We need a small manual indexing head for tool rooms that mill flats, hexagons and cross holes on little round parts. People now turn the work in a vice against a square, which is slow, and the hexagons come out uneven. I want twelve equal positions, with no counting and no chart, each within 5 arc-minutes. Changing position should take no more than 15 N from finger and thumb. For the cut, 50 N by hand in one short movement must lock the work against 3 N m. The cutter can also push on the nose with 150 N, from the side or end-on.

It has to take the ER11 collets (ISO 15488) and M13 x 0.75 mini nuts that customers already own, for work of 1 to 7 mm. It bolts down with two M6 screws into tapped holes 54 mm apart. These are small mills, so keep everything inside 155 x 95 x 100 mm, handles included and at any point of their travel, and under 1 kg. It lives in chips and neat cutting oil. A customer's tool room must be able to replace whatever wears.

We expect to sell about 100 a year. We have the usual machine shop: lathes, mills, saws, grinding, presses, welding and brazing, and some printing. Outside we can call on heat treaters, laser cutters, foundries, moulders, platers, spring makers and the standard parts catalogues.

**Design reasoning**

**What the brief comes down to**

- Twelve positions are 30° apart. At a radius of 17.5 mm, 5 arc-minutes is only 0.025 mm.
- The cut brings 3 N m and 150 N at the nose. The hand brings 50 N.
- Rotation is slow and by hand, so speed and heat decide nothing. Play and stiffness do.

**1. Holes directly on the spindle**

A worm and dial would give more divisions, but the user would have to count turns, which the brief rules out. I key a plate with twelve reamed holes to the spindle. One hole on gives 30°, two a hexagon, three a square.

With only the zero marked, the user would have to count holes, passing one each time for a hexagon and two for a square. So the plate's rim has a line at every second hole and a dot at every third, read against a line on the top plate. They take half the rim's width, which leaves a plain band for the clock, and cost an engraving step. A tick on the plate's rear face tells the zero from the hole opposite, which also has both marks.

**2. A 35 mm hole circle, sunk into the base**

The axis is 18 mm above the base. A plate that cleared the base would have a hole circle of about 24 mm. There a hole 0.01 mm out of place costs 2.9 arc-minutes; on a 35 mm circle it costs 2.0. So the plate is 45 mm across and dips into a pocket 5.5 mm deep, with 1 mm left under the rim. Raising the axis instead would lengthen the uprights and the arm of the side force.

**3. The pin finds the angle; a clamp takes the cut**

If the pin held the cut, it would carry 3 / 0.0175 = 171 N. It would survive, but its play would let the work chatter and would wear the holes. So locking is a separate job.

A screw pressed onto the shank would need 3 / (2 x 0.1 x 0.006) = 2.5 kN, and would push the spindle across its bearing clearance. I use a split steel collar, bolted through a pad on its lower jaw to the front upright.

- 50 N at 28 mm is 1.4 N m. With friction of 0.15, an M5 screw and its shoulder turn that into about 1.4 kN, or 1.7 kN if good grease brings friction down to 0.12.
- The collar hinges on a 2.5 mm web. The screw is 26.5 mm from the web and the shank 15.5 mm, so the shank sees 2.4 kN.
- The bore is relieved at top and bottom. The jaws then bear 40° off the vertical and wedge the shank, for 1.3 times the grip.
- Holding torque is 2 x 0.1 x 2.4 kN x 6 mm x 1.3 = 3.7 N m, less what bends the web.

**4. Two plain bearings in a bolted aluminium frame**

Two uprights stand with their centres 42 mm apart. The thrust ring and collar drop in between them. At the nose, 150 N gives 150 x 70.75 / 41.5 = 256 N on the front bush, or 1.1 MPa over 12 x 19.5 mm. Bronze bushes, good for over 10 MPa at hand speed, carry that easily and can be pressed out when worn.

The frame holds about 150 cm³ of metal: 0.41 kg in 6061-T6, but 1.2 kg in steel, which alone breaks the mass limit.

The top plate ties the uprights together. Its screws are M5, because an M6 counterbore of 11 mm would reach the plate's edge.

**5. The spindle**

It is case-hardened 20MnCr5 with a ground 11.98 mm shank, running in bores honed to 11.99 mm. The nose is standard ER11 with M13 x 0.75. Flats 10 mm across take a spanner, so tightening the nut does not load the pin. Bending is worst at the bottom of the collet bore, inside the front bush: 150 N x 28 mm on a section of about 147 mm³, or 29 MPa.

The rear bush sits between a thrust ring and the plate's boss, with 0.04 mm of end float. The end screw clamps a 1 mm lip in the plate against the spindle's end, so tightening it cannot bind the bearing. The keyseat is open at the tail, so the spindle can be drawn out forwards.

**6. The plunger**

The hardened pin has a parallel 3.495 mm tip that enters a 3.5 mm hole by 3.5 mm. A parallel tip has no wedging angle to push it back out. Both guide bores are in one bronze bush.

The spring rate is about 1.5 N/mm. It is compressed 4.5 mm at rest (6.8 N) and 9 mm when pulled (13.5 N). The 4.5 mm stroke leaves the tip 1 mm clear of the plate.

The pin sits 30° below the axis, which keeps the bracket's two holes only 16 mm apart. Play in the bracket's screw hole lets the pin be set onto the hole circle.

**How the pieces are made, at 100 a year**

- Base, uprights, top plate: milled from bar. The pocket has 3.5 mm corner radii for the cutter.
- Spindle and pin: turned, hardened and ground. The spindle's threaded ends are masked from the case; the pin's threaded tail stays soft.
- Index plate: turned from pre-hardened 42CrMo4, its twelve holes drilled and reamed in one set-up, its keyway broached right through, its rim engraved last.
- Collar: turned and milled, with the slit cut last, into the 5 mm hole at the web.
- Bushes, ring, washer, clamp screw, lever, knobs, sleeve: turned from bar.
- Bracket: laser-cut from 4 mm stainless sheet, its upper hole reamed; the sleeve is silver-brazed in.
- Spring: coiled outside.
- Bought: collet, nut, key, dowels, screws, the bracket's washer, shims.

**Order of assembly**

1. Press the bushes into the uprights and the dowels into the base.
2. Screw the uprights down, drill the oil ways on through the bushes, then ream both bushes undersize in line. Screw the top plate on, hone both bushes to their own shank, take the plate off again and wash out the grit.
3. Screw the collar on loosely. Hold the thrust ring, shim and plate in place and slide the spindle in from the front.
4. Fit the set screw, key, washers and end screw. Choose shims for the end float, and clock the plate's rim true.
5. Lay on the top plate and screw in the greased clamp screw with its lever.
6. Clamp the spindle, then tighten the collar's screws, so that the collar settles on the shank and does not push it aside. Tighten the top screws and fit the oil plugs.
7. Build the plunger, let its pin seat in a hole, and tighten the bracket.
8. Snap the collet into the nut and screw both on.

**Check against the brief**

- Twelve positions, no chart, no counting: met. A 30° step goes to the next hole. From the zero, a hexagon goes from line to line and a square from dot to dot.
- 5 arc-minutes: missed at the loose end of the tolerances. As drawn, the pin's play is 0.008 mm either way, 1.6 arc-minutes, and hole position adds 2.0. In bushes reamed to 12 mm, side play of 0.01 mm each way could add about 2 more, 5.6 in all, unless the collar brings the shank back to the same place each time; that is to be tested. At the loose limits I estimate that play alone reaches 5. Every head is checked at all twelve holes and gets a fuller pin where needed. Leaning the plate the same way before clamping also takes up play. A fuller pin leaves the bearings' share, so both bushes are reamed undersize and, with the top plate screwed on, honed in line to their own shank, with 0.01 mm of play in place of 0.02. A rim clocked to 0.005 mm can still sit 0.0025 mm off centre, so the worst case is 1.6 + 2.0 + 1.0 + 0.5 = 5.1 arc-minutes, and a little more as the shank tilts and the rim runs out to the bore, which still needs a tolerance: a head that reads over 5, leaned either way, must get a plate with truer holes.
- 15 N to change position: the spring takes 13.5 N at full pull; with the pin's friction, to be tested; over 15 N it needs a softer spring. Freeing the lever takes about 37 N by the clamp's sum, and the buyer must say whether the 15 N covers it.
- 3 N m from 50 N: 3.7 N m by estimate, before the web's share. The margin is thin and depends on friction; to be tested. The web's share must be worked out before release, and the lever lengthened if less than 3 N m is left.
- One short movement: about 60° of the lever to lock, by estimate; to be tested.
- 150 N at the nose: met. From the side, the front bush sees 1.1 MPa of its 10 and the spindle 29 MPa, or under 90 with a notch factor of 3, where its core yields above 500. End-on towards the rear, the set screw's 3 mm cone sees 21 MPa in shear, against over 400.
- ER11 collets, M13 x 0.75 nut, 1 to 7 mm work: met, with the standard 8° cone and a 7.2 mm bore. The bore stops 28 mm in, so long bar cannot pass through.
- Two M6 screws 54 mm apart: met, with 6.6 mm holes 27 mm either side of the axis.
- 155 x 95 x 100 mm: met. Length is 133 mm, or 137 mm with the pin pulled; width is 84 mm and height 87 mm, both over the lever knob.
- Under 1 kg: met, about 0.8 kg.
- Chips and neat oil: to be tested. The bearings have no seals and rely on oil and brushing. If chips get in, the bushes need wipers, which aren't in the model yet.
- Replaceable wear parts: met for the plate and plunger. The spindle and plate come out with the frame standing, and new bushes are reamed in line and honed to the shank in the same way. A new spindle takes new bushes with it, since its shank may differ from the old one by 0.008 mm. That takes a 12 mm hone: the buyer must say whether customers, and the shop itself, have one. The pin's guide is bonded in, so sleeve, guide and bracket are one spare.
- 100 a year: the shop and the outside makers listed cover every step but the honing.

design.py (build123d, millimetres) builds the pieces and their assembly, and ends with product, the parts list, where each made piece names the folder of its shop programs. Its other words: bodies: what moves as one, the first standing still; joins: how the copies of a body hold; joints: a tree, each at 0 in the pose drawn; after: joints that move first; holds_by: the pair that keeps a setting, or hand, or load; stops: copies that meet at the end of a range; springs: their two ends; order: each copy with the way it comes from, and how far; show: about six seconds of the product at work; stands: false if it is held, hung or bolted down; mounted: what a wall, door or bench holds; comes_out: pulls right out; carries: the load of its use; yearly: how many are made in a year; spec: the ratings, loads, sizes and flows of such a product; tolerances: datums, sizes and fits that matter, by piece.

FILE: design.py
"""Direct indexing head: ER11 spindle, 12-hole plate, spring plunger and split-collar clamp."""
from math import cos, radians, sin, tan

from build123d import *


EDGE = 0.3  # edge break
FIT, PIN_FIT = 0.02, 0.005  # play of the ground shank in a 12 mm bore and of the pin's tail in its bush, and of the pin's body and tip, which locate
BUSH_PRESS = 0.05  # interference
BOND_GAP = 0.05  # for retaining compound
END_FLOAT = 0.04

# ISO 4762 screws: clearance hole, counterbore, its depth
M4_CLEAR, M4_CBORE, M4_SINK = 4.5, 7.5, 4
M5_CLEAR, M5_CBORE, M5_SINK = 5.5, 9, 5
M6_CLEAR, M6_CBORE, M6_SINK = 6.6, 11, 6.5
WASHER_T, SHIM_T = 1.6, 0.5
PITCH = {3: 0.5, 4: 0.7, 5: 0.8, 6: 1, 13: 0.75}

# Blind threads: size, thread depth, drilled depth
TOP_TAP = (5, 10, 13)
FOOT_TAP = (6, 11.5, 15)
BRACKET_TAP = (6, 12.5, 16)
END_TAP = (6, 11, 14.5)
ANCHOR_TAP = (4, 7.5, 10)
HUB_TAP = (3, 4.8, 5.6)
KNOB_TAP = (4, 7, 8.2)
PULL_TAP = (3, 9, 10.5)

# Frame; x = 0 is the rear face of the rear upright
BASE_L, BASE_W, BASE_T, BASE_X = 100, 78, 13.5, -29
UPRIGHT_T, UPRIGHT_W, UPRIGHT_H = 18, 36, 36
TOP_L, TOP_T = 60, 9
SPAN = TOP_L - UPRIGHT_T
UPRIGHT_XS = (UPRIGHT_T / 2, UPRIGHT_T / 2 + SPAN)
AXIS_Z = BASE_T + UPRIGHT_H / 2
TOP_Z = BASE_T + UPRIGHT_H
SCREW_Y, MOUNT_Y = 12.5, 27
PLUG_D = 3  # tapped oil holes
PLUG_L, OIL_D = 6, 2  # a sunk set screw shuts each oil way
DOWEL_D, DOWEL_L, DOWEL_OUT, DOWEL_DEPTH, DOWEL_PRESS = 4, 12, 4.5, 6, 0.02  # one under each bearing
FRAME_SCREWS = [(x, y) for x in UPRIGHT_XS for y in (-SCREW_Y, SCREW_Y)]
MOUNT_HOLES = [(TOP_L / 2, -MOUNT_Y), (TOP_L / 2, MOUNT_Y)]
RELIEF_X, RELIEF_L, RELIEF_W, RELIEF_R = -7.2, 9, 34, 3.5
RELIEF_DEPTH = 5.5

# Bearing bushes and thrust ring
BUSH_D, BUSH_L, FLANGE_D, FLANGE_T = 16, 19.5, 19, 1
BUSH_BORE = 11.99  # honed in line to the shank, for 0.01 of play
RING_D, RING_T, RING_SCREW, RING_SCREW_L = 22, 8, 4, 6
DIMPLE_DEPTH, POINT_D = 1.5, 1  # the set screw's 90 degree point sits in the shank
RING_X = UPRIGHT_T + FLANGE_T
THRUST_X = RING_X - BUSH_L - END_FLOAT - SHIM_T

# Index plate and its washer
PLATE_D, PLATE_T, PLATE_X = 45, 6.5, -11
HOLES, HOLE_D, HOLE_CSK, HOLE_CIRCLE = 12, 3.5, 4.5, 35
TICK_R, TICK_L, TICK_W = 21.2, 1.2, 0.4
RIM_LINE, DOT_D, DOT_DEPTH, DOT_Z = 1.8, 1, 0.3, 3.9  # marks on the front half of the rim
TOP_LINE = 6  # the line on the top plate that they are read against
BOSS_D, PLATE_BORE, LIP_D, LIP_T = 18, 11.99, 9, 1
PLATE_L = THRUST_X - PLATE_X
CAP_D, CAP_T = 17, 2.5

# Spindle C12-ER11M-80; cone and collet to ISO 15488, with the ER11M mini nut
SHANK_D, SHANK_L = 12, 80
NOSE_D, NOSE_L, MOUTH_D, CONE_ANGLE = 13, 10, 11, 8  # M13 x 0.75
BORE_D, BORE_DEPTH = 7.2, 28
NECK_D, NECK_L = 11.6, 2
FLATS_AF, FLATS_L, FLATS_Z = 10, 6, 74.5
KEY_W, KEY_L, KEY_Z, KEY_SEAT, KEY_WAY = 3, 8, 3.2, 1.8, 1.4  # DIN 6885 3 x 3, which leaves a wall over the end thread
CENTRE_D = 6.8  # 60 degree centre round the end thread
SPINDLE_L = SHANK_L + NOSE_L
SPINDLE_X = PLATE_X + LIP_T
DIMPLE_Z = RING_X + RING_T / 2 - SPINDLE_X
TAPER = tan(radians(CONE_ANGLE))
CONE_L = (MOUTH_D - BORE_D) / 2 / TAPER
NUT_D, NUT_L, NUT_SLOTS, NUT_SLOT = 16, 12, 6, 3
COLLET_D, COLLET_L, COLLET_BORE, COLLET_OUT = 11.5, 18, 6, 6.3
COLLET_NOSE, GROOVE_D, GROOVE_W = 2.5, 9.5, 2
COLLET_FACE_R = COLLET_D / 2 - COLLET_NOSE * tan(radians(30))

# Clamp
CLAMP_X, CLAMP_Y = 34.5, -11
COLLAR_D, COLLAR_T, SLIT = 33.5, 12, 1
COLLAR_BORE = SHANK_D + 0.02  # sprung open; a sixth of a turn of the lever locks it
VEE_W, VEE_L = 8, 15  # relieves the bore, so that each jaw wedges the shank as a vee does
PAD_D, PAD_BORE, PAD_DROP = 32, 20, 6  # the lower jaw's pad on the front upright
PAD_Z = SPAN - CLAMP_X
ANCHOR_R, ANCHOR_ANGLE = 13, 25  # the pad's two screws
ANCHORS = [(side * ANCHOR_R * sin(radians(ANCHOR_ANGLE)), -ANCHOR_R * cos(radians(ANCHOR_ANGLE))) for side in (-1, 1)]
HINGE_T, HINGE_HOLE = 2.5, 5  # the web that flexes, behind the hole that ends the slit
HINGE_X = COLLAR_D / 2 - HINGE_T - HINGE_HOLE / 2
SEAT_H = 5  # the screw's seat in the collar, over the axis
STEM_D, STEM_HOLE = 7.4, 7.5
STEM_PLAY, CLAMP_THREAD, CLAMP_THREAD_L = 0.1, 5, 14
HUB_D, HUB_H, HUB_CONE, HUB_TOP_D, HUB_GAP = 12, 6.5, 6.7, 5, 0.4
STEM_L = UPRIGHT_H / 2 + TOP_T + HUB_GAP - SEAT_H
LEVER_D, LEVER_L, LEVER_TILT = 4.5, 27.5, 29
LEVER_Z = STEM_L + 6.8
SOCKET_END, SOCKET_MOUTH = 0.8, 6  # along the lever, from the hub's axis
LEVER_THREAD_L, HUB_THREAD_L = 6.5, 4
ROD_L = LEVER_L - SOCKET_END
KNOB_D, KNOB_L, KNOB_CONE, KNOB_TIP_D = 12.3, 10, 4, 6

# Plunger
PIN_ANGLE = -30
PIN_Y = HOLE_CIRCLE / 2 * cos(radians(PIN_ANGLE))
PIN_Z = AXIS_Z + HOLE_CIRCLE / 2 * sin(radians(PIN_ANGLE))
BRACKET_W, BRACKET_T, BRACKET_END, BRACKET_R = 13, 4, 6.2, 4
BRACKET_SPAN = PIN_Z - BASE_T / 2
BRACKET_X = BASE_X - BRACKET_T
SLEEVE_D, SLEEVE_L = 11, 14.5
SLEEVE_BORE, SPIGOT_D, BRAZE_GAP = 8.2, 10, 0.1
FLOOR_T, FLOOR_HOLE = 1, 4.5  # the sleeve's rear wall
GUIDE_BORE, TAIL_BORE, TAIL_BORE_L = 6.5, 4, 2.5  # both guides of the pin are in one bush
ENGAGE, STROKE = 3.5, 4.5
PIN_STEP_D, PIN_TAIL, PIN_PILOT = 4.8, 5, 3
SPRING_D, SPRING_WIRE, SPRING_COILS, SPRING_FREE, SPRING_L = 6.2, 0.6, 5, 15, 10.5
PULL_D, PULL_T, PULL_NECK_D, PULL_NECK_L = 16, 4, 8, 9.5
KNURLS, KNURL_W, KNURL_DEPTH = 62, 0.7, 0.35  # straight knurl DIN 82 RAA 0.8
GUIDE_L = BRACKET_T + SLEEVE_L - FLOOR_T
SPRING_X = BRACKET_X + FLOOR_T + TAIL_BORE_L
PIN_X = BRACKET_X - PIN_PILOT
PIN_STEP = SPRING_X + STROKE - PIN_X
PIN_BODY = (SPRING_X + SPRING_L - PIN_X, BASE_X + SLEEVE_L - PIN_X)
PIN_L = PLATE_X + ENGAGE - PIN_X

UP = (Align.CENTER, Align.CENTER, Align.MIN)
LEVER_PLANE = Plane(Pos(Z=LEVER_Z) * Rot(X=90 - LEVER_TILT))


def turned(outline):
    """An outline of (radius, z), closed to the axis and revolved."""
    with BuildPart() as body:
        with BuildSketch(Plane.XZ):
            Polygon((0, outline[0][1]), *outline, (0, outline[-1][1]), align=None)
        revolve(axis=Axis.Z)
    return body.part


def land(d, start, end, first=EDGE, last=EDGE):
    """Outline of one diameter, with a chamfer at its first and last edge."""
    r = d / 2
    return list(dict.fromkeys([(r - first, start), (r, start + first), (r, end - last), (r - last, end)]))


def bore(d, start, end, mouth=0.2):
    """A through hole with chamfered mouths."""
    r = d / 2
    return turned([(r + mouth, start), (r, start + mouth), (r, end - mouth), (r + mouth, end)])


def stud(d, length):
    """Outline of a thread under a shoulder at z = 0, with its lead-in and relief."""
    depth, relief = 0.7 * PITCH[d], 2 * PITCH[d]
    return land(d, -length, -relief, depth, 0) + [(d / 2 - depth, -relief), (d / 2 - depth, 0)]


def tapped(d, depth, drilled):
    """A blind thread and its tap drill, down from z = 0."""
    core = (d - PITCH[d]) / 2
    return turned([(core, -drilled), (core, -depth), (d / 2, -depth), (d / 2, 0)])


# Outlines of the turned pieces
BUSH_OUTLINE = land(FLANGE_D, 0, FLANGE_T, 0.2, 0.2) + land(BUSH_D + BUSH_PRESS, FLANGE_T, BUSH_L - 1, 0, 0) + [(BUSH_D / 2 - EDGE, BUSH_L)]
SPINDLE_OUTLINE = (land(SHANK_D - FIT, 0, SHANK_L - NECK_L, EDGE, 0) + land(NECK_D, SHANK_L - NECK_L, SHANK_L, 0, 0)
                   + land(NOSE_D, SHANK_L, SPINDLE_L, 0, 0.5))
PLATE_OUTLINE = land(PLATE_D, 0, PLATE_T) + [(BOSS_D / 2 + 1, PLATE_T)] + land(BOSS_D, PLATE_T + 1, PLATE_L, 0)
CLAMP_OUTLINE = (land(STEM_D - STEM_PLAY, 0, STEM_L, 0, 0) + land(HUB_D, STEM_L, STEM_L + HUB_H, EDGE, 0)
                 + [(HUB_TOP_D / 2, STEM_L + HUB_H + HUB_CONE)])
LEVER_OUTLINE = (land(LEVER_D, 0, LEVER_L - SOCKET_MOUTH - 0.5, 0, 0)
                 + land(LEVER_D - BOND_GAP, LEVER_L - SOCKET_MOUTH, ROD_L, 0, 0.1))
KNOB_OUTLINE = land(KNOB_D, 0, KNOB_L - KNOB_CONE, EDGE, 0) + [(KNOB_TIP_D / 2, KNOB_L)]
SLEEVE_OUTLINE = land(SPIGOT_D - BRAZE_GAP, -BRACKET_T, 0, 0, 0) + land(SLEEVE_D, 0, SLEEVE_L, 0)
GUIDE_OUTLINE = land(SLEEVE_BORE - BOND_GAP, 0, GUIDE_L, EDGE, 0.1)
PIN_OUTLINE = (land(TAIL_BORE - FIT, 0, PIN_STEP, EDGE, 0)
               + land(PIN_STEP_D, PIN_STEP, PIN_BODY[0], 0, 0)  # ends the stroke on the guide bush
               + land(GUIDE_BORE - PIN_FIT, *PIN_BODY, 0.2)
               + land(HOLE_D - PIN_FIT, PIN_BODY[1], PIN_L, 0, 0.5))
PULL_OUTLINE = land(PULL_NECK_D, 0, PULL_NECK_L, 0.5, 0) + land(PULL_D, PULL_NECK_L, PULL_NECK_L + PULL_T)


def make_base():
    with BuildPart() as base:
        with Locations((BASE_X + BASE_L / 2, 0)):
            Box(BASE_L, BASE_W, BASE_T, align=UP)
        chamfer(base.edges().filter_by(Plane.XY), EDGE)
        with BuildSketch(Plane.XY.offset(BASE_T)), Locations((RELIEF_X, 0)):
            RectangleRounded(RELIEF_L, RELIEF_W, RELIEF_R)
        extrude(amount=-RELIEF_DEPTH, mode=Mode.SUBTRACT)
        with Locations((0, 0, BASE_T)), Locations(*MOUNT_HOLES):
            CounterBoreHole(M6_CLEAR / 2, M6_CBORE / 2, M6_SINK)
        with Locations(Rot(X=180)), Locations(*FRAME_SCREWS):
            CounterBoreHole(M6_CLEAR / 2, M6_CBORE / 2, M6_SINK)
        with Locations(*[(x, 0) for x in UPRIGHT_XS]):
            Hole((DOWEL_D - DOWEL_PRESS) / 2)
        with Locations(Pos(BASE_X, PIN_Y, BASE_T / 2) * Rot(Y=-90)):
            add(tapped(*BRACKET_TAP), mode=Mode.SUBTRACT)
    return base.part


def make_upright():
    with BuildPart() as upright:
        Box(UPRIGHT_T, UPRIGHT_W, UPRIGHT_H)
        with Locations(Plane.YZ):
            Hole(BUSH_D / 2)
        chamfer(upright.edges().filter_by(Plane.YZ), EDGE)
        for turn, tap in ((0, TOP_TAP), (180, FOOT_TAP)):
            with Locations(Rot(X=turn) * Pos(Z=UPRIGHT_H / 2)), Locations((0, -SCREW_Y), (0, SCREW_Y)):
                add(tapped(*tap), mode=Mode.SUBTRACT)
        Cylinder(OIL_D / 2, UPRIGHT_H / 2, align=UP, mode=Mode.SUBTRACT)  # oil way
        with Locations(Rot(X=180) * Pos(Z=UPRIGHT_H / 2)):
            Hole(DOWEL_D / 2, DOWEL_DEPTH)
    return upright.part


def make_front_upright():
    with BuildPart() as upright:
        add(make_upright())
        with Locations(Plane.YZ.offset(UPRIGHT_T / 2)), Locations(*ANCHORS):
            CounterBoreHole(M4_CLEAR / 2, M4_CBORE / 2, M4_SINK)
    return upright.part


def make_top_plate():
    with BuildPart() as top:
        with Locations((TOP_L / 2, 0)):
            Box(TOP_L, UPRIGHT_W, TOP_T, align=UP)
        chamfer(top.edges().filter_by(Plane.XY), EDGE)
        with Locations((0, 0, TOP_T)):
            with Locations(*FRAME_SCREWS):
                CounterBoreHole(M5_CLEAR / 2, M5_CBORE / 2, M5_SINK)
            with Locations(*[(x, 0) for x in UPRIGHT_XS]):
                Hole(PLUG_D / 2)
            with Locations((CLAMP_X, CLAMP_Y)):
                CounterSinkHole(STEM_D / 2, STEM_D / 2 + EDGE, counter_sink_angle=90)
        with BuildSketch(Plane.YZ), Locations((0, TOP_T)):  # index line
            RegularPolygon(TICK_W / 2, 4)
        extrude(amount=TOP_LINE, mode=Mode.SUBTRACT)
    return top.part


def make_bearing_bush():
    with BuildPart() as bush:
        add(turned(BUSH_OUTLINE))
        add(bore(BUSH_BORE, 0, BUSH_L), mode=Mode.SUBTRACT)
        with Locations(Pos(Z=FLANGE_T + UPRIGHT_T / 2) * Rot(X=-90)):
            Cylinder(OIL_D / 2, BUSH_D, align=UP, mode=Mode.SUBTRACT)
    return bush.part


def make_spindle():
    with BuildPart() as spindle:
        add(turned(SPINDLE_OUTLINE))
        with Locations((0, 0, SPINDLE_L)):  # ER11 cone
            add(turned([(BORE_D / 2, -BORE_DEPTH), (BORE_D / 2, -CONE_L), (MOUTH_D / 2, 0)]), mode=Mode.SUBTRACT)
        with Locations(Rot(X=180)):
            add(tapped(*END_TAP), mode=Mode.SUBTRACT)
        Cone(CENTRE_D / 2, 0, CENTRE_D / 2 / tan(radians(30)), align=UP, mode=Mode.SUBTRACT)
        with BuildSketch(Plane.XZ.offset(KEY_SEAT - SHANK_D / 2)):  # open at the tail, so that the spindle draws out of the built head
            SlotOverall(KEY_L + 2 * KEY_Z, KEY_W, rotation=90)
        extrude(amount=-KEY_SEAT, mode=Mode.SUBTRACT)
        with Locations(Pos(0, SHANK_D / 2, DIMPLE_Z) * Rot(X=90)):
            Cone(DIMPLE_DEPTH, 0, DIMPLE_DEPTH, align=UP, mode=Mode.SUBTRACT)
        with Locations((0, 0, FLATS_Z)), GridLocations(0, FLATS_AF + SHANK_D, 1, 2):  # spanner flats
            Box(SHANK_D, SHANK_D, FLATS_L, mode=Mode.SUBTRACT)
    return spindle.part


def make_thrust_ring():
    with BuildPart() as ring:
        add(turned(land(RING_D, 0, RING_T)))
        add(bore(SHANK_D, 0, RING_T), mode=Mode.SUBTRACT)
        with Locations(Pos(Z=RING_T / 2) * Rot(X=-90)):
            Cylinder(RING_SCREW / 2, RING_D, align=UP, mode=Mode.SUBTRACT)
    return ring.part


def make_index_plate():
    with BuildPart() as plate:
        add(turned(PLATE_OUTLINE))
        with Locations((0, 0, PLATE_L)):  # the end screw clamps the lip to the spindle's end
            CounterBoreHole(LIP_D / 2, PLATE_BORE / 2, PLATE_L - LIP_T)
        chamfer(plate.edges().group_by(Axis.Z)[-1].sort_by(SortBy.LENGTH)[0], EDGE)
        Box(SHANK_D / 2 + KEY_WAY, KEY_W, PLATE_L, align=(Align.MIN, Align.CENTER, Align.MIN), mode=Mode.SUBTRACT)
        with Locations(Rot(X=180)), PolarLocations(HOLE_CIRCLE / 2, HOLES):
            CounterSinkHole(HOLE_D / 2, HOLE_CSK / 2, counter_sink_angle=90)
        with BuildSketch(Plane.XY.offset(PLATE_T)), PolarLocations(PLATE_D / 2, HOLES // 2):  # lines for the hexagon
            RegularPolygon(TICK_W / 2, 4)
        extrude(amount=-RIM_LINE, mode=Mode.SUBTRACT)
        with Locations((0, 0, DOT_Z)), PolarLocations(PLATE_D / 2, HOLES // 3):  # dots for the square
            Cylinder(DOT_D / 2, 2 * DOT_DEPTH, rotation=(0, 90, 0), mode=Mode.SUBTRACT)
        with BuildSketch(Plane.YZ.offset(TICK_R)):  # zero tick
            Polygon((-TICK_W / 2, 0), (TICK_W / 2, 0), (0, TICK_W / 2), align=None)
        extrude(amount=TICK_L / 2, both=True, mode=Mode.SUBTRACT)
    return plate.part


def make_spindle_washer():
    with BuildPart() as washer:
        add(turned(land(CAP_D, 0, CAP_T)))
        add(bore(M6_CLEAR, 0, CAP_T), mode=Mode.SUBTRACT)
    return washer.part


def make_split_collar():
    with BuildPart() as collar:
        add(turned(land(COLLAR_D, -COLLAR_T / 2, COLLAR_T / 2)))
        add(bore(COLLAR_BORE, -COLLAR_T / 2, COLLAR_T / 2), mode=Mode.SUBTRACT)
        with BuildSketch():
            SlotOverall(VEE_L, VEE_W, rotation=90)
        extrude(amount=COLLAR_T, both=True, mode=Mode.SUBTRACT)
        with BuildSketch():  # pad
            Circle(PAD_D / 2)
            Circle(PAD_BORE / 2, mode=Mode.SUBTRACT)
            split(bisect_by=Plane.XZ.offset(PAD_DROP))
        extrude(amount=PAD_Z)
        with Locations((0, 0, PAD_Z)), Locations(*ANCHORS):
            add(tapped(*ANCHOR_TAP), mode=Mode.SUBTRACT)
        with Locations((HINGE_X, 0)):
            Hole(HINGE_HOLE / 2)
            Box(COLLAR_D, SLIT, COLLAR_T, align=(Align.MAX, Align.CENTER, Align.CENTER), mode=Mode.SUBTRACT)
        with Locations(Pos(CLAMP_Y, SEAT_H) * Rot(X=-90)):  # free in the upper jaw, tapped in the lower
            CounterBoreHole(CLAMP_THREAD / 2, M5_CLEAR / 2, SEAT_H)
            Cylinder(STEM_HOLE / 2, COLLAR_D, align=UP, mode=Mode.SUBTRACT)
    return collar.part


def make_clamp_screw():
    with BuildPart() as screw:
        add(turned(stud(CLAMP_THREAD, CLAMP_THREAD_L) + CLAMP_OUTLINE))
        with Locations(LEVER_PLANE.offset(SOCKET_END)):
            Cylinder(LEVER_D / 2, HUB_D, align=UP, mode=Mode.SUBTRACT)  # the socket carries the hand's force
            add(tapped(*HUB_TAP), mode=Mode.SUBTRACT)
    return screw.part


def make_lever():
    hub_end = [(r, ROD_L - z) for r, z in reversed(stud(HUB_TAP[0], HUB_THREAD_L))]
    return turned(stud(KNOB_TAP[0], LEVER_THREAD_L) + LEVER_OUTLINE + hub_end)


def make_lever_knob():
    with BuildPart() as knob:
        add(turned(KNOB_OUTLINE))
        with Locations(Rot(X=180)):
            add(tapped(*KNOB_TAP), mode=Mode.SUBTRACT)
    return knob.part


def make_bracket():
    with BuildPart() as bracket:
        with BuildSketch():
            with Locations((0, BRACKET_SPAN / 2)):
                RectangleRounded(BRACKET_W, BRACKET_SPAN + 2 * BRACKET_END, BRACKET_R)
            Circle(M6_CLEAR / 2, mode=Mode.SUBTRACT)
            with Locations((0, BRACKET_SPAN)):
                Circle(SPIGOT_D / 2, mode=Mode.SUBTRACT)
        extrude(amount=BRACKET_T)
    return bracket.part


def make_cup(outline, d, depth, hole):
    with BuildPart() as cup:
        add(turned(outline))
        with Locations((0, 0, outline[-1][1])):
            CounterBoreHole(hole / 2, d / 2, depth)
        chamfer(cup.edges().group_by(Axis.Z)[-1].sort_by(SortBy.LENGTH)[0], EDGE)
    return cup.part


def make_sleeve():
    return make_cup(SLEEVE_OUTLINE, SLEEVE_BORE, GUIDE_L, FLOOR_HOLE)


def make_guide_bush():
    return make_cup(GUIDE_OUTLINE, GUIDE_BORE, GUIDE_L - TAIL_BORE_L, TAIL_BORE)


def make_index_pin():
    return turned(stud(PULL_TAP[0], PIN_TAIL) + PIN_OUTLINE)


def make_pull_knob():
    with BuildPart() as knob:
        add(turned(PULL_OUTLINE))
        with BuildSketch(Plane.XY.offset(PULL_NECK_L)), PolarLocations(PULL_D / 2, KNURLS, 180 / KNURLS):  # straight knurl
            Polygon((0, -KNURL_W / 2), (0, KNURL_W / 2), (-KNURL_DEPTH, 0), align=None)
        extrude(amount=PULL_T, mode=Mode.SUBTRACT)
        with Locations(Rot(X=180)):
            add(tapped(*PULL_TAP), mode=Mode.SUBTRACT)
        Cylinder(TAIL_BORE / 2, PIN_PILOT, align=UP, mode=Mode.SUBTRACT)  # the pin's stem takes side loads here
    return knob.part


def make_ring(bore, d, length):
    with BuildPart() as ring:
        Cylinder(d / 2, length, align=UP)
        Hole(bore / 2)
    return ring.part


def make_spring():
    return make_ring(SPRING_D - 2 * SPRING_WIRE, SPRING_D, SPRING_L)


def make_collet():
    """ER11 collet, its face at z = 0."""
    back = COLLET_NOSE + GROOVE_W
    with BuildPart() as collet:
        add(turned([(MOUTH_D / 2 - (COLLET_L - COLLET_OUT) * TAPER, -COLLET_L), (COLLET_D / 2, -back), (GROOVE_D / 2, -back),
                    (GROOVE_D / 2, -COLLET_NOSE), (COLLET_D / 2, -COLLET_NOSE), (COLLET_FACE_R, 0)]))
        Hole(COLLET_BORE / 2)
        for shift, start in ((3, 0), (-3, 60)):  # three slits from each end
            with Locations((0, 0, shift - COLLET_L)), PolarLocations(COLLET_D / 2, 3, start):
                Box(COLLET_D, 0.3, COLLET_L, align=UP, mode=Mode.SUBTRACT)
    return collet.part


def make_collet_nut():
    """ER11M nut, its face at z = 0."""
    lip = COLLET_NOSE + 0.4
    with BuildPart() as nut:
        add(turned(land(NUT_D, -NUT_L, 0, EDGE, 0.6)))
        add(turned([(NOSE_D / 2, -NUT_L), (NOSE_D / 2, -lip), (COLLET_FACE_R + lip * tan(radians(30)), -lip),
                    (COLLET_FACE_R, 0)]), mode=Mode.SUBTRACT)
        with BuildSketch(Plane.XY.offset(-lip)):  # off-centre lip that draws the collet out
            Circle(NOSE_D / 2)
            with Locations((0.3, 0)):
                Circle(MOUTH_D / 2, mode=Mode.SUBTRACT)
        extrude(amount=-1)
        with PolarLocations(NUT_D / 2, NUT_SLOTS):
            Box(NUT_SLOT, NUT_SLOT, 2 * NUT_SLOT, mode=Mode.SUBTRACT)
    return nut.part


def make_key():
    with BuildPart() as key:
        with BuildSketch():
            SlotOverall(KEY_L, KEY_W)
        extrude(amount=KEY_W)
        chamfer(key.edges().filter_by(Plane.XY), 0.2)
    return key.part


def make_cap_screw(d, length, head, socket):
    with BuildPart() as screw:
        add(turned(land(d, -length, 0, 0.6, 0) + land(head, 0, d, 0, 0.5)))
        with BuildSketch(Plane.XY.offset(d)):
            RegularPolygon(socket / 2, 6, major_radius=False)
        extrude(amount=-0.55 * d, mode=Mode.SUBTRACT)
    return screw.part


def make_button_screw(d=6, length=12, head=10.5, height=3.3, socket=4):
    with BuildPart() as screw:
        with BuildSketch(Plane.XZ):
            with BuildLine():
                rim, crown = (head / 2, 0.5), (0.6 * socket, height)
                Polyline(crown, (0, height), (0, -length), *land(d, -length, 0, 0.6, 0), (head / 2, 0), rim)
                RadiusArc(crown, rim, head / 2)
            make_face()
        revolve(axis=Axis.Z)
        with BuildSketch(Plane.XY.offset(height)):
            RegularPolygon(socket / 2, 6, major_radius=False)
        extrude(amount=-0.55 * socket, mode=Mode.SUBTRACT)
    return screw.part


def make_set_screw(d, length, point, socket):
    with BuildPart() as screw:
        add(turned(land(d, -length, 0, (d - point) / 2, 0)))
        with BuildSketch():
            RegularPolygon(socket / 2, 6, major_radius=False)
        extrude(amount=-socket, mode=Mode.SUBTRACT)
    return screw.part


def make_dowel():
    return turned(land(DOWEL_D, 0, DOWEL_L, 0.4, 0.4))


def along(x, y=0, z=AXIS_Z, way=1):
    """Lays a piece's z parallel to the spindle, with its y upward."""
    return Plane((x, y, z), x_dir=(0, way, 0), z_dir=(way, 0, 0)).location


CLAMP_AT = Pos(CLAMP_X, CLAMP_Y, AXIS_Z + SEAT_H)
KNOB_AT = CLAMP_AT * LEVER_PLANE.offset(LEVER_L).location
MOUTH_X = SPINDLE_X + SPINDLE_L

if __name__ == "__main__":
    bush, dowel, plug = make_bearing_bush(), make_dowel(), make_set_screw(PLUG_D, PLUG_L, 2.3, 1.5)
    m4_screw, m5_screw, m6_screw = make_cap_screw(4, 20, 7, 3), make_cap_screw(5, 12, 8.5, 4), make_cap_screw(6, 16, 10, 5)
    assembly = Compound(children=[
        Location() * make_base(),  # Base-1
        *[Pos(x, 0, BASE_T + DOWEL_OUT - DOWEL_L) * dowel for x in UPRIGHT_XS],  # Dowel
        Pos(UPRIGHT_XS[0], 0, AXIS_Z) * make_upright(),  # Upright-1
        Pos(UPRIGHT_XS[1], 0, AXIS_Z) * make_front_upright(),  # Front upright-1
        Pos(Z=TOP_Z) * make_top_plate(),  # Top plate-1
        *[Pos(x, 0, TOP_Z + PLUG_L) * plug for x in UPRIGHT_XS],  # Oil plug
        *[Pos(x, y, TOP_Z + TOP_T - M5_SINK) * m5_screw for x, y in FRAME_SCREWS],  # Top screw
        *[Pos(x, y, M6_SINK) * Rot(X=180) * m6_screw for x, y in FRAME_SCREWS],  # Bottom screw
        along(RING_X, way=-1) * bush,  # Bearing bush-1
        along(SPAN - FLANGE_T) * bush,  # Bearing bush-2
        along(SPINDLE_X) * make_spindle(),  # Spindle-1
        along(RING_X) * make_thrust_ring(),  # Thrust ring-1
        Pos(RING_X + RING_T / 2, 0, AXIS_Z + RING_D / 2) * make_set_screw(RING_SCREW, RING_SCREW_L, POINT_D, 2),  # Set screw-1
        along(THRUST_X) * make_ring(12.06, 18, SHIM_T),  # Thrust washer-1
        Pos(SPINDLE_X + KEY_Z, 0, AXIS_Z + SHANK_D / 2 - KEY_SEAT) * make_key(),  # Parallel key-1
        along(PLATE_X) * Rot(Z=90) * make_index_plate(),  # Index plate-1
        along(PLATE_X, way=-1) * make_spindle_washer(),  # Spindle washer-1
        along(PLATE_X - CAP_T, way=-1) * make_ring(6.1, 12, SHIM_T),  # End washer-1
        along(PLATE_X - CAP_T - SHIM_T, way=-1) * make_button_screw(),  # End screw-1
        along(MOUTH_X + COLLET_OUT) * make_collet(),  # Collet-1
        along(MOUTH_X + COLLET_OUT) * make_collet_nut(),  # Collet nut-1
        along(CLAMP_X) * make_split_collar(),  # Split collar-1
        *[along(TOP_L - M4_SINK, y, AXIS_Z + z) * m4_screw for y, z in ANCHORS],  # Collar screw
        CLAMP_AT * make_clamp_screw(),  # Clamp screw-1
        KNOB_AT * Rot(X=180) * make_lever(),  # Lever-1
        KNOB_AT * make_lever_knob(),  # Lever knob-1
        along(BRACKET_X, PIN_Y, BASE_T / 2) * make_bracket(),  # Bracket-1
        along(BRACKET_X, PIN_Y, BASE_T / 2, -1) * make_ring(6.4, 12, WASHER_T),  # Bracket washer-1
        along(BRACKET_X - WASHER_T, PIN_Y, BASE_T / 2, -1) * m6_screw,  # Bracket screw-1
        along(BASE_X, PIN_Y, PIN_Z) * make_sleeve(),  # Sleeve-1
        along(BRACKET_X + FLOOR_T, PIN_Y, PIN_Z) * make_guide_bush(),  # Guide bush-1
        along(SPRING_X, PIN_Y, PIN_Z) * make_spring(),  # Spring-1
        along(PIN_X, PIN_Y, PIN_Z) * make_index_pin(),  # Index pin-1
        along(BRACKET_X, PIN_Y, PIN_Z, -1) * make_pull_knob(),  # Pull knob-1
    ])

FRONT, REAR, ABOVE, BELOW = [1, 0, 0], [-1, 0, 0], [0, 0, 1], [0, 0, -1]
LEVER_WAY = list(Plane(KNOB_AT).z_dir)
UNLOCK = 90  # swing of the lever that frees the spindle


def put(way, travel, *copies):
    return {"put": list(copies), "from": way, "travel": travel}


def thread(male, d, start, end):
    return [{"male": male, "d": d, "pitch": PITCH[d], "from": start, "to": end}]


def band(d, z, size):
    return {"at": [d / 2, 0, z], "size": size}


product = {
    "name": "Manual indexing head",
    "yearly": 100,
    "pieces": {  # 42CrMo4 is cut as sold, hardened and tempered to 30 HRC
        "Base": {"folder": "base", "material": "aluminium 6061-T6", "finish": "aluminium"},
        "Upright": {"folder": "upright", "material": "aluminium 6061-T6", "finish": "aluminium"},
        "Front upright": {"folder": "front_upright", "material": "aluminium 6061-T6", "finish": "aluminium"},
        "Top plate": {"folder": "top_plate", "material": "aluminium 6061-T6", "finish": "aluminium"},
        "Bearing bush": {"folder": "bearing_bush", "material": "phosphor bronze", "finish": "bronze"},
        "Spindle": {"folder": "spindle", "material": "case-hardening steel 20MnCr5", "finish": "bright steel",
                    "threads": thread(True, NOSE_D, [0, 0, SHANK_L], [0, 0, SPINDLE_L])},
        "Thrust ring": {"folder": "thrust_ring", "material": "steel C45", "finish": "blackened steel"},
        "Index plate": {"folder": "index_plate", "material": "alloy steel 42CrMo4", "finish": "steel"},
        "Spindle washer": {"folder": "spindle_washer", "material": "stainless steel 303", "finish": "stainless steel"},
        "Split collar": {"folder": "split_collar", "material": "alloy steel 42CrMo4", "finish": "blackened steel",
                         "threads": thread(False, CLAMP_THREAD, [CLAMP_Y, -SLIT / 2, 0], [CLAMP_Y, -COLLAR_D / 3, 0])},
        "Clamp screw": {"folder": "clamp_screw", "material": "alloy steel 42CrMo4", "finish": "bright steel",
                        "threads": thread(True, CLAMP_THREAD, [0, 0, 0], [0, 0, -CLAMP_THREAD_L])
                        + thread(False, HUB_TAP[0], *[list(LEVER_PLANE.offset(SOCKET_END - z).origin) for z in (0, HUB_TAP[1])])},
        "Lever": {"folder": "lever", "material": "alloy steel 42CrMo4", "finish": "bright steel",
                  "threads": thread(True, KNOB_TAP[0], [0, 0, 0], [0, 0, -LEVER_THREAD_L])
                  + thread(True, HUB_TAP[0], [0, 0, ROD_L], [0, 0, ROD_L + HUB_THREAD_L])},
        "Lever knob": {"folder": "lever_knob", "material": "brass C360", "finish": "brass",
                       "threads": thread(False, KNOB_TAP[0], [0, 0, 0], [0, 0, KNOB_TAP[1]])},
        "Bracket": {"folder": "bracket", "material": "stainless steel 304", "finish": "stainless steel"},
        "Sleeve": {"folder": "sleeve", "material": "stainless steel 304", "finish": "stainless steel"},
        "Guide bush": {"folder": "guide_bush", "material": "phosphor bronze", "finish": "bronze"},
        "Index pin": {"folder": "index_pin", "material": "tool steel O1", "finish": "bright steel",
                      "threads": thread(True, PULL_TAP[0], [0, 0, 0], [0, 0, -PIN_TAIL])},
        "Spring": {"folder": "spring", "material": "spring steel", "finish": "steel"},
        "Pull knob": {"folder": "pull_knob", "material": "stainless steel 303", "finish": "stainless steel",
                      "threads": thread(False, PULL_TAP[0], [0, 0, 0], [0, 0, PULL_TAP[1]])},
        "Collet": {"bought": "collet ER11, 6 mm, ISO 15488", "material": "spring steel", "finish": "bright steel", "grams": 6},
        "Collet nut": {"bought": "collet nut ER11M, M13 x 0.75", "material": "alloy steel 42CrMo4", "finish": "blackened steel", "grams": 7,
                       "threads": thread(False, NOSE_D, [0, 0, -NUT_L], [0, 0, -4])},
        "Parallel key": {"bought": "parallel key DIN6885 A 3 x 3 x 8, steel C45", "material": "steel C45", "finish": "bright steel", "grams": 0.5},
        "End washer": {"bought": "shim washer DIN 988 6 x 12 x 0.5", "material": "spring steel", "finish": "bright steel", "grams": 0.3},
        "End screw": {"bought": "ISO7380 M6x12", "finish": "stainless steel"},
        "Top screw": {"bought": "ISO4762 M5x12", "finish": "zinc steel"},
        "Bottom screw": {"bought": "ISO4762 M6x16", "finish": "zinc steel"},
        "Bracket screw": {"bought": "ISO4762 M6x16", "finish": "stainless steel"},
        "Bracket washer": {"bought": "ISO7089 M6", "finish": "stainless steel"},
        "Collar screw": {"bought": "ISO4762 M4x20", "finish": "zinc steel"},
        "Dowel": {"bought": "ISO2338 4x12"},
        "Oil plug": {"bought": "ISO4026 M3x6", "finish": "stainless steel"},
        "Thrust washer": {"bought": "shim ring 12 x 18 x 0.5, steel, DIN 988", "material": "steel strip, cold rolled", "finish": "steel", "grams": 0.6},
        "Set screw": {"bought": "cone point set screw DIN 914 M4 x 6", "material": "alloy steel 42CrMo4", "finish": "blackened steel", "grams": 0.4,
                      "threads": thread(True, RING_SCREW, [0, 0, 0], [0, 0, (RING_SCREW - POINT_D) / 2 - RING_SCREW_L])},
    },
    "bodies": {
        "frame": ["Base-1"],
        "spindle": ["Spindle-1", "Thrust ring-1", "Set screw-1", "Thrust washer-1", "Parallel key-1", "Index plate-1",
                    "Spindle washer-1", "End washer-1", "End screw-1"],
        "nut": ["Collet nut-1", "Collet-1"],
        "lever": ["Clamp screw-1", "Lever-1", "Lever knob-1"],
        "plunger": ["Index pin-1", "Pull knob-1"],
    },
    "joins": [
        ["Bearing bush-1", "Upright-1", "press"],
        ["Bearing bush-2", "Front upright-1", "press"],
        ["Dowel-1", "Base-1", "press"],
        ["Dowel-2", "Base-1", "press"],
        ["Sleeve-1", "Bracket-1", "solder"],  # silver-brazed by torch
        ["Guide bush-1", "Sleeve-1", "glue"],  # retaining compound; the sleeve's rear wall carries spring and pull
        ["Lever-1", "Clamp screw-1", "glue"],  # screwed home, degreased, with retaining compound in thread and socket
        ["Collet-1", "Collet nut-1", "snap"],
    ],
    "joints": [
        # At 0 the shoulder meets the collar; the lever goes about 60 degrees on as the collar flexes shut
        {"name": "clamp", "type": "screw", "on": "frame", "moves": "lever", "at": [CLAMP_X, CLAMP_Y, AXIS_Z], "axis": ABOVE,
         "pitch": PITCH[CLAMP_THREAD], "range": [0, 18 * 360], "comes_out": True},
        {"name": "pull", "type": "slide", "on": "frame", "moves": "plunger", "at": [PIN_X, PIN_Y, PIN_Z], "axis": REAR, "range": [0, STROKE]},
        # The pin locates the spindle, and the collar, screwed to the front upright, holds it against the cut
        {"name": "index", "type": "hinge", "on": "frame", "moves": "spindle", "at": [0, 0, AXIS_Z], "axis": FRONT,
         "after": {"clamp": UNLOCK, "pull": STROKE}, "holds_by": ["Split collar-1", "Spindle-1"]},
        # At 0 the collet is at its full bore; the nut goes up to three turns on as it closes by 0.5
        {"name": "chuck", "type": "screw", "on": "spindle", "moves": "nut", "at": [MOUTH_X, 0, AXIS_Z], "axis": FRONT,
         "pitch": PITCH[NOSE_D], "range": [0, 8 * 360], "comes_out": True},
    ],
    "stops": [
        {"joint": "clamp", "at": 0, "between": ["Clamp screw-1", "Split collar-1"]},
        {"joint": "pull", "at": 0, "between": ["Pull knob-1", "Sleeve-1"]},
        {"joint": "pull", "at": STROKE, "between": ["Index pin-1", "Guide bush-1"]},
        {"joint": "chuck", "at": 0, "between": ["Collet-1", "Spindle-1"]},
    ],
    "springs": [{"copy": "Spring-1", "from": ["frame", [SPRING_X, PIN_Y, PIN_Z]], "to": ["plunger", [SPRING_X + SPRING_L, PIN_Y, PIN_Z]]}],
    "order": [  # both knobs, the end screw and the set screw are degreased and take thread lock
        {"group": "rear bearing", "steps": [{"put": ["Upright-1"]}, put(FRONT, 25, "Bearing bush-1")]},  # pressed over a ring anvil
        {"group": "front bearing", "steps": [{"put": ["Front upright-1"]}, put(REAR, 25, "Bearing bush-2")]},
        {"group": "handle", "steps": [{"put": ["Clamp screw-1"]}, put(LEVER_WAY, 12, "Lever-1"), put(LEVER_WAY, 10, "Lever knob-1")]},
        {"group": "plunger", "steps": [
            {"put": ["Bracket-1"]},
            put(FRONT, 10, "Sleeve-1"),
            put(FRONT, 20, "Guide bush-1"),
            put(FRONT, 20, "Spring-1"),
            put(FRONT, 30, "Index pin-1"),
            put(REAR, 12, "Pull knob-1")]},
        {"group": "nut", "steps": [{"put": ["Collet nut-1"]}, put(REAR, 15, "Collet-1")]},
        {"put": ["Base-1"]},
        put(ABOVE, 15, "Dowel-1", "Dowel-2"),
        put(ABOVE, 10, "@rear bearing"),
        put(ABOVE, 10, "@front bearing"),
        put(BELOW, 25, "Bottom screw-1", "Bottom screw-2", "Bottom screw-3", "Bottom screw-4"),  # then both bushes are reamed in line and, with the top plate on for the while, honed to the shank
        {"put": ["Split collar-1"], "path": [[-2, 0, 0], [0, 0, 40]]},
        put(FRONT, 25, "Collar screw-1", "Collar screw-2"),  # tightened last, with the collar clamped on the spindle
        put(ABOVE, 35, "Thrust ring-1"),
        put(ABOVE, 35, "Thrust washer-1"),  # shims are picked to leave the end float
        put(ABOVE, 45, "Index plate-1"),
        put(FRONT, 85, "Spindle-1"),
        put(ABOVE, 20, "Set screw-1"),
        put(REAR, 12, "Parallel key-1"),
        put(REAR, 10, "Spindle washer-1"),
        put(REAR, 10, "End washer-1"),
        put(REAR, 20, "End screw-1"),  # tightened with the plate's rim clocked true within 0.005
        put(ABOVE, 15, "Top plate-1"),
        put(ABOVE, 40, "@handle"),  # thread and shoulder are greased; the stem lines up the top plate
        put(ABOVE, 20, "Top screw-1", "Top screw-2", "Top screw-3", "Top screw-4"),
        put(ABOVE, 12, "Oil plug-1", "Oil plug-2"),
        put(REAR, 30, "@plunger"),
        put(REAR, 20, "Bracket washer-1"),
        put(REAR, 30, "Bracket screw-1"),  # tightened with the pin seated in a hole
        put(FRONT, 20, "@nut"),
    ],
    "show": [
        {"move": {"clamp": UNLOCK}, "seconds": 1.2},
        {"move": {"pull": STROKE}, "seconds": 0.8},
        {"move": {"index": 3 * 360 / HOLES}, "seconds": 2},
        {"move": {"pull": 0}, "seconds": 0.6},
        {"move": {"clamp": 0}, "seconds": 1.2},
    ],
    "tolerances": {
        "Base": {"datums": [[0, 0, BASE_T], [0, -BASE_W / 2, BASE_T / 2]],
                 "features": [{"at": [x, 0, BASE_T / 2], "size": "H7", "position": 0.03} for x in UPRIGHT_XS]},
        **{name: {"datums": [[UPRIGHT_T / 4, 0, -UPRIGHT_H / 2], [UPRIGHT_T / 2, SCREW_Y, 0]],
                  "features": [{"at": [0, BUSH_D / 2, 0], "size": "H7", "position": 0.02},
                               {**band(DOWEL_D, (DOWEL_OUT - UPRIGHT_H) / 2, "H7"), "position": 0.05}]}
           for name in ("Upright", "Front upright")},
        "Bearing bush": {"features": [band(BUSH_D + BUSH_PRESS, BUSH_L / 2, "h7"), band(BUSH_BORE, BUSH_L / 2, "JS7")]},  # spans all heads; each bore is honed to its own shank
        "Spindle": {"features": [band(SHANK_D - FIT, SHANK_L / 2, "h5")]},  # the cone runs true to the shank within 0.01
        "Guide bush": {"features": [band(GUIDE_BORE, GUIDE_L / 2, "H6"), band(TAIL_BORE, TAIL_BORE_L / 2, "H6")]},
        "Index pin": {"features": [band(TAIL_BORE - FIT, PIN_STEP / 2, "h5"), band(GUIDE_BORE - PIN_FIT, sum(PIN_BODY) / 2, "h5"),
                                   band(HOLE_D - PIN_FIT, PIN_L - ENGAGE, "h5")]},
        "Index plate": {"datums": [[0, (LIP_D + SHANK_D) / 4, LIP_T], [0, PLATE_BORE / 2, PLATE_T]],
                        "features": [{"at": [0, PLATE_BORE / 2, PLATE_T], "size": "JS7"},
                                     *[{"at": [hole.position.X, hole.position.Y, PLATE_T / 2], "size": "H6", "position": 0.02}
                                       for hole in PolarLocations(HOLE_CIRCLE / 2, HOLES)]]},
    },
    "stands": False,
    "mounted": ["Base-1"],
    "carries": [{"on": ["Spindle-1"], "newtons": 150}],
    "spec": {
        "mates": [["Spindle-1", "ER11M chuck"], ["Collet nut-1", "ER11M nut"], ["Collet-1", "ER11 collet"],
                  ["Base-1", f"holes {2 * MOUNT_Y}"]],
        "size": [133, 84, 87], "grams": 800,
        "work": [{"drive": "pull", "by": "finger", "out": "pull", "travel": STROKE}],
        "loads": [{"on": "Spindle-1", "newtons": 150, "way": [0, 1, 0], "at": [MOUTH_X, 0, AXIS_Z]},
                  {"joint": "clamp", "newtons": 50}, {"joint": "index", "newton_metres": 3}],
    },
}
